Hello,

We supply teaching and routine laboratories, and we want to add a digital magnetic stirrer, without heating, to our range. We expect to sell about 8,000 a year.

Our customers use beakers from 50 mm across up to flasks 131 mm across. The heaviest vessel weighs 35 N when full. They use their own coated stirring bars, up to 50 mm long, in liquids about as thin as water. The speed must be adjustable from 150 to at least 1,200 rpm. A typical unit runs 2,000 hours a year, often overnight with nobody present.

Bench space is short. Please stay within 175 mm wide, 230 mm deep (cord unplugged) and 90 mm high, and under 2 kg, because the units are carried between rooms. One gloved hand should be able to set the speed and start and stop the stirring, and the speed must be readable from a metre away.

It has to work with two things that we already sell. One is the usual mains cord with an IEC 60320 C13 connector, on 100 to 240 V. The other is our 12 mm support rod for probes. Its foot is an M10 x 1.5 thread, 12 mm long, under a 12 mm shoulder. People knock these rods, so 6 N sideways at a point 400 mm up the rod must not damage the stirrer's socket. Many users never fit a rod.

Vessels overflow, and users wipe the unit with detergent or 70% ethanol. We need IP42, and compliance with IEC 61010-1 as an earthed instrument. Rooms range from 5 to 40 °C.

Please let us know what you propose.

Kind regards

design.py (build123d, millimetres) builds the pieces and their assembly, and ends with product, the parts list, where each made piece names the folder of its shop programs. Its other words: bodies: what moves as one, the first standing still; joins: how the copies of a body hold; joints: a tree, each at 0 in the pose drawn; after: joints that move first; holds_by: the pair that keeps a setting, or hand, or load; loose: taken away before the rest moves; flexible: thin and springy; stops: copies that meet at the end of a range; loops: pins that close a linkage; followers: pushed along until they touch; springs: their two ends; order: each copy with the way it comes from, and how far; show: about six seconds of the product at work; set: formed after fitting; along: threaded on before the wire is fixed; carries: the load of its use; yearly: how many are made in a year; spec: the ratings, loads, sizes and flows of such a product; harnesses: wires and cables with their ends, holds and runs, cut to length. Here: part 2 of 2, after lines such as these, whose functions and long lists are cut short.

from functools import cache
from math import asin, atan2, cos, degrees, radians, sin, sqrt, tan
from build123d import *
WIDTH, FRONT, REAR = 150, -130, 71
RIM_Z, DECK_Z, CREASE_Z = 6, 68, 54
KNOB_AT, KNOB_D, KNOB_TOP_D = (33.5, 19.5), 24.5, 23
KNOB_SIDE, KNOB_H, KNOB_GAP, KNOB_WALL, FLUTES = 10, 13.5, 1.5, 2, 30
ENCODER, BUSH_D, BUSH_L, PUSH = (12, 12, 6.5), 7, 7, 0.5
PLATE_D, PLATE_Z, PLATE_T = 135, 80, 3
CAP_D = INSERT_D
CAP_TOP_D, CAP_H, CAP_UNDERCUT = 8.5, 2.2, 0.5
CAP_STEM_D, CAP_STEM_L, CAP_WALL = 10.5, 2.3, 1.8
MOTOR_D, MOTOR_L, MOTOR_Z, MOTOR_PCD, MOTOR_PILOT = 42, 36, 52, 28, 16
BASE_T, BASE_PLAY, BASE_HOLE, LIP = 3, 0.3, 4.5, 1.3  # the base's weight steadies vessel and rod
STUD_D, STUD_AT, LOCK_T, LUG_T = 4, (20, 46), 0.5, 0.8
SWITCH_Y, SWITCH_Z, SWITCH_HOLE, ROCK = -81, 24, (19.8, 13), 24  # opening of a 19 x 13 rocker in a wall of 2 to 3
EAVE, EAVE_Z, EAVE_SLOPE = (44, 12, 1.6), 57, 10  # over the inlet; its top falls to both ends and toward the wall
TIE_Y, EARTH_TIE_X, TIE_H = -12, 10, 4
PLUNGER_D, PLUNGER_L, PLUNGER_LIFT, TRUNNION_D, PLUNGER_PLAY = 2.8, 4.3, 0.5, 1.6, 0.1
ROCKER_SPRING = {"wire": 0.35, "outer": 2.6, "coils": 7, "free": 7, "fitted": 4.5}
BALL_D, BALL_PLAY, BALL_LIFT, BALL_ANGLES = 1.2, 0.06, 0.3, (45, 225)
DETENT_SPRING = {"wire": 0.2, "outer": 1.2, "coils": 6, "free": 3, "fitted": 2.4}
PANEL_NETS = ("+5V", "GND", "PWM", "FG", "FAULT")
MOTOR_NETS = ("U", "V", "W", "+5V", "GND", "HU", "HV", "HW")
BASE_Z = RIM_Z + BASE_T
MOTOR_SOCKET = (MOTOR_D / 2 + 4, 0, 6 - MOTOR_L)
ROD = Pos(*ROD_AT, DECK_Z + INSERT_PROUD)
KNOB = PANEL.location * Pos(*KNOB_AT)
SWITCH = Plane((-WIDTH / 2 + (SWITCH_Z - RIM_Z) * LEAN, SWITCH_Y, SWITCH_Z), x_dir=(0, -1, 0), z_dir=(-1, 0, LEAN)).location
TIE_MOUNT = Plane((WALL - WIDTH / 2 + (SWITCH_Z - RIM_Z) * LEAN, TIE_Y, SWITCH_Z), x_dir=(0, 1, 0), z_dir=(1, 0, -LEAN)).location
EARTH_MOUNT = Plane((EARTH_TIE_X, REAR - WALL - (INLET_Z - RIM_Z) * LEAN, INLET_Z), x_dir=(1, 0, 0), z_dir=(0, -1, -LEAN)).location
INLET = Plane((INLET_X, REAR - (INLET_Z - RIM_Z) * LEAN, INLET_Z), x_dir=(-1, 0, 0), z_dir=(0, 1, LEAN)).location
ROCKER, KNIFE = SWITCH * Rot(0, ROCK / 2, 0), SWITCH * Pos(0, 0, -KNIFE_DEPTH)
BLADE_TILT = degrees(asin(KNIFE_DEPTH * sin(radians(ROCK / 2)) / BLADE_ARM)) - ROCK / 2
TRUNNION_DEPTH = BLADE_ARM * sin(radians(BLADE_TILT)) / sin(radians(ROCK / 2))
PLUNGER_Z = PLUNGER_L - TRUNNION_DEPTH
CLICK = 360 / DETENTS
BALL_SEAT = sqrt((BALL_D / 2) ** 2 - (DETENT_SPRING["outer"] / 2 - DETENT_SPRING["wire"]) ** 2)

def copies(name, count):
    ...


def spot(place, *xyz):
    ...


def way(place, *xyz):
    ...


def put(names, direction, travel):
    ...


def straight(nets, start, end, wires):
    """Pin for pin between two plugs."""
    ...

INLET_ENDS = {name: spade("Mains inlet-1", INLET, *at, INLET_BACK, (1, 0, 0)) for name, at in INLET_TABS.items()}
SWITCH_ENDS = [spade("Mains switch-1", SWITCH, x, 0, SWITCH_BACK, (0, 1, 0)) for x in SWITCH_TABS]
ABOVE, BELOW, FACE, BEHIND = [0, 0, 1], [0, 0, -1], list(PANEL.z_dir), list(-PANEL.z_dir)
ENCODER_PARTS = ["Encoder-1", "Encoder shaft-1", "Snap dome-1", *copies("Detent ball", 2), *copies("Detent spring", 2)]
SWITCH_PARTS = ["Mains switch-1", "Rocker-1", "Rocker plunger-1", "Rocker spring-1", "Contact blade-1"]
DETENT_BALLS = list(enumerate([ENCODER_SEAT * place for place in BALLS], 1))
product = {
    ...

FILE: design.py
    "joints": [
        {"name": "stir", "type": "hinge", "on": "case", "moves": "rotor", "at": [0, 0, MOTOR_Z], "axis": ABOVE},
        {"name": "knob", "type": "turn-slide", "on": "case", "moves": "knob", "at": spot(KNOB, 0, 0, 0), "axis": BEHIND, "range": [0, PUSH], "holds_by": ["Detent ball-1", "Encoder shaft-1"]},
        *[{"name": f"detent {k}", "type": "slide", "on": "case", "moves": f"detent {k}", "at": spot(place, 0, 0, 0), "axis": way(place, 0, 0, 1), "range": [0, BALL_LIFT]} for k, place in DETENT_BALLS],
        {"name": "power", "type": "hinge", "on": "case", "moves": "rocker", "at": spot(SWITCH, 0, 0, 0), "axis": way(SWITCH, 0, 1, 0), "range": [-ROCK, 0], "holds_by": ["Rocker plunger-1", "Contact blade-1"]},
        {"name": "plunger", "type": "slide", "on": "rocker", "moves": "plunger", "at": spot(ROCKER, 0, 0, PLUNGER_Z), "axis": way(ROCKER, 0, 0, 1), "range": [0, PLUNGER_LIFT]},
        {"name": "blade", "type": "hinge", "on": "case", "moves": "blade", "at": spot(KNIFE, 0, 0, 0), "axis": way(SWITCH, 0, 1, 0), "range": [0, 2 * BLADE_TILT]},
        {"name": "cap", "type": "slide", "on": "case", "moves": "cap", "at": spot(ROD, 0, 0, 0), "axis": ABOVE, "range": [0, 8], "loose": True, "holds_by": ["Rod cap-1", "Rod insert-1"]},
    ],
    "stops": [
        {"joint": "knob.slide", "at": 0, "between": ["Encoder shaft-1", "Encoder-1"]},
        {"joint": "knob.slide", "at": PUSH, "between": ["Encoder shaft-1", "Encoder-1"]},
        {"joint": "power", "at": 0, "between": ["Contact blade-1", "Mains switch-1"]},
        {"joint": "power", "at": -ROCK, "between": ["Contact blade-1", "Mains switch-1"]},
    ],
    "loops": [{"between": ["plunger", "blade"], "at": spot(ROCKER, 0, 0, -TRUNNION_DEPTH), "axis": way(SWITCH, 0, 1, 0)}],
    "followers": [{"joint": f"detent {k}", "between": [f"Detent ball-{k}", "Encoder shaft-1"], "toward": -1} for k, _ in DETENT_BALLS],
    "springs": [
        *[{"copy": f"Detent spring-{k}", "from": [f"detent {k}", spot(place, 0, 0, BALL_SEAT)], "to": ["case", spot(place, 0, 0, BALL_SEAT + DETENT_SPRING["fitted"])]} for k, place in DETENT_BALLS],
        {"copy": "Rocker spring-1", "from": ["plunger", spot(ROCKER, 0, 0, PLUNGER_Z)], "to": ["rocker", spot(ROCKER, 0, 0, PLUNGER_Z + ROCKER_SPRING["fitted"])]},
    ],
    "order": [
        {"put": ["Housing-1"]},
        put(["Rod insert-1"], ABOVE, 25),
        put(copies("Base insert", 4), BELOW, 15),
        put(["Gasket-1"], ABOVE, 10),
        put(["Plate-1"], ABOVE, 25),
        put(copies("Plate screw", 3), BELOW, 80),
        {"group": "drive", "steps": [
            {"put": ["Motor bracket-1"]},
            put(copies("Grommet", 4), ABOVE, 10),
            put(["Motor-1", "Motor shaft-1"], BELOW, 25),
            put(copies("Motor screw", 3), ABOVE, 25),
            {"group": "rotor", "steps": [{"put": ["Yoke-1"]}, put(["Hub-1"], BELOW, 10), put(copies("Magnet", 2), ABOVE, 10)]},
            put(["@rotor"], ABOVE, 20),
            put(["Set screw-1"], [1, 0, 0], 50)]},
        put(["@drive"], BELOW, 80),
        put(copies("Mount washer", 4), BELOW, 55),
        put(copies("Mount screw", 4), BELOW, 65),
        {"group": "control", "steps": [{"put": ["Control board-1"]}, put(["Display-1", "LED segments-1"], FACE, 10), put(ENCODER_PARTS, FACE, 10)]},
        put(["@control"], BEHIND, 80),
        put(copies("Control screw", 4), BEHIND, 70),
        put(["Power board-1"], BELOW, 45),
        put(copies("Power screw", 6), BELOW, 55),
        put(["Cable tie mount-1"], way(TIE_MOUNT, 0, 0, 1), 5),
        put(["Cable tie mount-2"], way(EARTH_MOUNT, 0, 0, 1), 5),
        put(SWITCH_PARTS, way(SWITCH, 0, 0, 1), 30),
        put(["Mains inlet-1"], way(INLET, 0, 0, 1), 35),
        {"group": "base", "steps": [{"put": ["Base-1"]}, put(["Earth stud-1"], BELOW, 15), put(["Lock washer-1"], ABOVE, 15), put(["Earth nut-1"], ABOVE, 15)]},
        put(["@base"], BELOW, 20),
        put(copies("Base screw", 4), BELOW, 15),
        put(copies("Foot", 4), BELOW, 10),
        {"group": "laminate", "steps": [{"put": ["Display filter-1"]}, put(["Overlay-1"], FACE, 10)]},
        put(["@laminate"], FACE, 30),
        {"group": "ringed knob", "steps": [{"put": ["Knob-1"]}, put(["Knob ring-1"], BEHIND, 10)]},
        put(["@ringed knob"], FACE, 25),
        put(["Rod cap-1"], ABOVE, 20),
    ],
    "harnesses": [
        {"name": "Mains", "after": "Mains inlet-1",
         "ends": {"fuse": INLET_ENDS["L"], "neutral": INLET_ENDS["N"], "switch_in": SWITCH_ENDS[1], "switch_out": SWITCH_ENDS[0], "supply": {"board": "Power board-1", "ref": "J1"}},
         "holds": {"tie": {"tie": "Cable tie mount-1", "at": spot(TIE_MOUNT, 0, 0, TIE_H + 2.4), "along": [0, -1, 0]},
                   "inlet_fork": {"at": [-41, 15, 26], "along": [-0.4, -1, 0]}, "plug_fork": {"at": [-60, -36, 15], "along": [0.3, -1, -0.2]}, "switch_fork": {"at": [-31, -70, 20], "along": [0, -1, 0.3]}},
         "runs": [["fuse", 23, "inlet_fork"], ["neutral", 22, "inlet_fork"], ["plug_fork", 21, "supply"], ["switch_fork", 24, "switch_in"], ["switch_fork", 17, "switch_out"],
                  {"via": ["inlet_fork", 45, "tie", 30, "plug_fork", 55, "switch_fork"], "cover": "sleeve"}],  # a second insulation, which also keeps a loose receptacle beside its neighbour
         "wires": [["L", "fuse.1", "switch_in.1", "AWG20 brown", 0.2], ["L", "switch_out.1", "supply.1", "AWG20 brown", 0.2], ["N", "neutral.1", "supply.3", "AWG20 blue", 0.2]]},
        {"name": "Earth", "after": "Mains inlet-1",
         "ends": {"inlet": INLET_ENDS["PE"], "stud": {"on": "Earth stud-1", "by": "ring M4", "at": [*STUD_AT, BASE_Z + LOCK_T], "out": [1, 0, 0], "row": ABOVE}},
         "holds": {"tie": {"tie": "Cable tie mount-2", "at": spot(EARTH_MOUNT, 0, 0, TIE_H + 1.4), "along": [1, 0, 0]}},
         "runs": [["inlet", 80, [-24, 26, 40], [-10, 48, 36], "tie", 115, [52, 56, 32], [58, 42, 20], "stud"]],  # long enough to lay the base beside the housing
         "wires": [["PE", "inlet.1", "stud.1", "0.75 mm2 green-yellow"]]},
        {"name": "Motor", "after": "Power screw-6",
         "ends": {"bridge": {"board": "Power board-1", "ref": "J2"},
                  "motor": {"on": "Motor-1", "by": "JST PH 8", "at": spot(Pos(0, 0, MOTOR_Z), *MOTOR_SOCKET), "out": [1, 0, 0], "row": [0, 1, 0]}},
         "runs": [["bridge", 55, "motor"]],
         "wires": straight(MOTOR_NETS, "bridge", "motor", [(f"AWG26 {colour}", 0.5 if k < 3 else 0.02) for k, colour in enumerate("yellow green blue red black white grey violet".split())])},
        {"name": "Panel", "after": "Power screw-6",
         "ends": {"power": {"board": "Power board-1", "ref": "J3"}, "control": {"board": "Control board-1", "ref": "J1"}},
         "runs": [["power", 75, "control"]],
         "wires": straight(PANEL_NETS, "power", "control", [(f"AWG26 {colour}", 0.06) for colour in "red black white yellow grey".split()])},
    ],
    "carries": [{"on": ["Plate-1"], "newtons": 40}],
    "spec": {
        "size": [REAR + EAVE[1] - FRONT, WIDTH, PLATE_Z], "grams": 1800, "volts": 230, "watts": 15, "ip": 42, "rpm": 1500,  # grams is the rated mass; as drawn it weighs 1470
        "mates": [["Rod insert-1", "M10"]],
        "wetted": [], "meets": ["water", "ethanol"], "range_c": [5, 40],
        "loads": [{"joint": "stir", "newton_metres": 0.019}, {"on": "Knob-1", "newtons": 7, "way": BEHIND, "at": spot(KNOB, 0, 0, KNOB_GAP + KNOB_H)},
                  {"on": "Rod insert-1", "newtons": 7, "way": [1, 0, 0], "at": spot(ROD, 0, 0, 400)}],  # a push at the top of the support rod
        "work": [{"drive": "knob.slide", "by": "finger", "out": "knob.slide", "travel": PUSH, "newtons": 5}],
        "acts": [
            {"act": "lift", "mate": "bench", "grip": "Housing-1", "at": [WIDTH / 2 - LIP / 2, -20, RIM_Z], "from": 0, "to": 50, "by": ["weight"], "curve": [[0, 0], [1, 14.5], [50, 14.5]], "source": "worked"},
            {"act": "pull the rod cap", "joint": "cap", "from": 0, "to": 8, "grip": "Rod cap-1", "at": spot(ROD, 0, -CAP_D / 2, CAP_UNDERCUT), "hold": "Housing-1",
             "by": [["Rod cap-1", "Rod insert-1"]], "curve": [[0, 0], [0.3, 6], [1, 4], [CAP_STEM_L, 0], [8, 0]], "source": "worked"},
            {"act": "screw in the support rod", "mate": "rod 12", "from": 0, "to": 2400, "grip": "Rod insert-1", "at": spot(ROD, 0, 0, 0), "hold": "Housing-1",
             "by": ["thread friction", "the rod's shoulder on the brass socket"], "curve": [[0, 10], [2370, 30], [2400, 1000]], "source": "usual for an M10 rod"},
            {"act": "plug in the cord", "mate": "C13 connector", "from": 0, "to": 15, "grip": "Mains inlet-1", "at": spot(INLET, 0, 5, 2.5), "hold": "Housing-1",
             "by": ["contact springs of the cord"], "curve": [[0, 0], [3, 10], [7, 35], [14, 28], [15, 50]], "source": "usual for IEC 60320"},
            {"act": "switch on", "joint": "power", "from": -ROCK, "to": 0, "grip": "Rocker-1", "at": spot(ROCKER, 6, 0, 4.6), "hold": "Housing-1",
             "by": ["Rocker spring-1", ["Rocker plunger-1", "Contact blade-1"]], "curve": [[-ROCK, 0], [-23.5, 3.8], [-18, 1.8], [-12, 0.3], [-6, -1.1], [-0.5, -2.4], [0, 3]], "source": "worked"},
            {"act": "set down the vessel", "mate": "beaker 1000 ml", "from": 50, "to": 0, "grip": "Plate-1", "at": [0, 0, PLATE_Z], "hold": "Housing-1",
             "by": ["weight of the full beaker", "magnetic pull on the bar"], "curve": [[50, -13], [10, -13], [1, -14], [0, 0]], "source": "worked"},
            {"act": "knob detent", "joint": "knob.turn", "from": 0, "to": 3 * CLICK, "grip": "Knob-1", "at": spot(KNOB, KNOB_D / 2, 0, KNOB_SIDE / 2), "hold": "Housing-1",
             "by": [*copies("Detent spring", 2), *[[name, "Encoder shaft-1"] for name in copies("Detent ball", 2)]], "source": "worked",
             "curve": [[CLICK * click + angle, torque] for click in range(3) for angle, torque in ((0, 0), (0.5, 8), (5, 13), (9, 2), (13, -7), (17.5, -4))] + [[3 * CLICK, 0]]},
            {"act": "key press", "joint": "knob.slide", "from": 0, "to": PUSH, "grip": "Knob-1", "at": spot(KNOB, 0, 0, KNOB_GAP + KNOB_H), "hold": "Housing-1",
             "by": [["Snap dome-1", "Encoder-1"]], "curve": [[0, 1.2], [0.06, 4.2], [0.14, 5.3], [0.24, 4.2], [0.41, 1.5], [0.48, 2.6], [PUSH, 5]], "source": "worked"},
            {"act": "lift the vessel", "mate": "beaker 1000 ml", "from": 0, "to": 50, "grip": "Plate-1", "at": [0, 0, PLATE_Z], "hold": "Housing-1",
             "by": ["weight of the full beaker", "magnetic pull on the bar"], "curve": [[0, 0], [1, 14], [10, 13], [50, 13]], "source": "worked"},
        ],
    },
    "show": [
        {"move": {"power": -ROCK}, "seconds": 0.4},
        {"move": {"power": 0}, "seconds": 0.4},
        {"light": True, "seconds": 0.5},
        {"move": {"knob.turn": 180}, "seconds": 1.2},
        {"move": {"knob.slide": PUSH}, "seconds": 0.25},
        {"move": {"knob.slide": 0}, "seconds": 0.25},
        {"move": {"stir": 2880}, "seconds": 3, "steady": True},
    ],
}
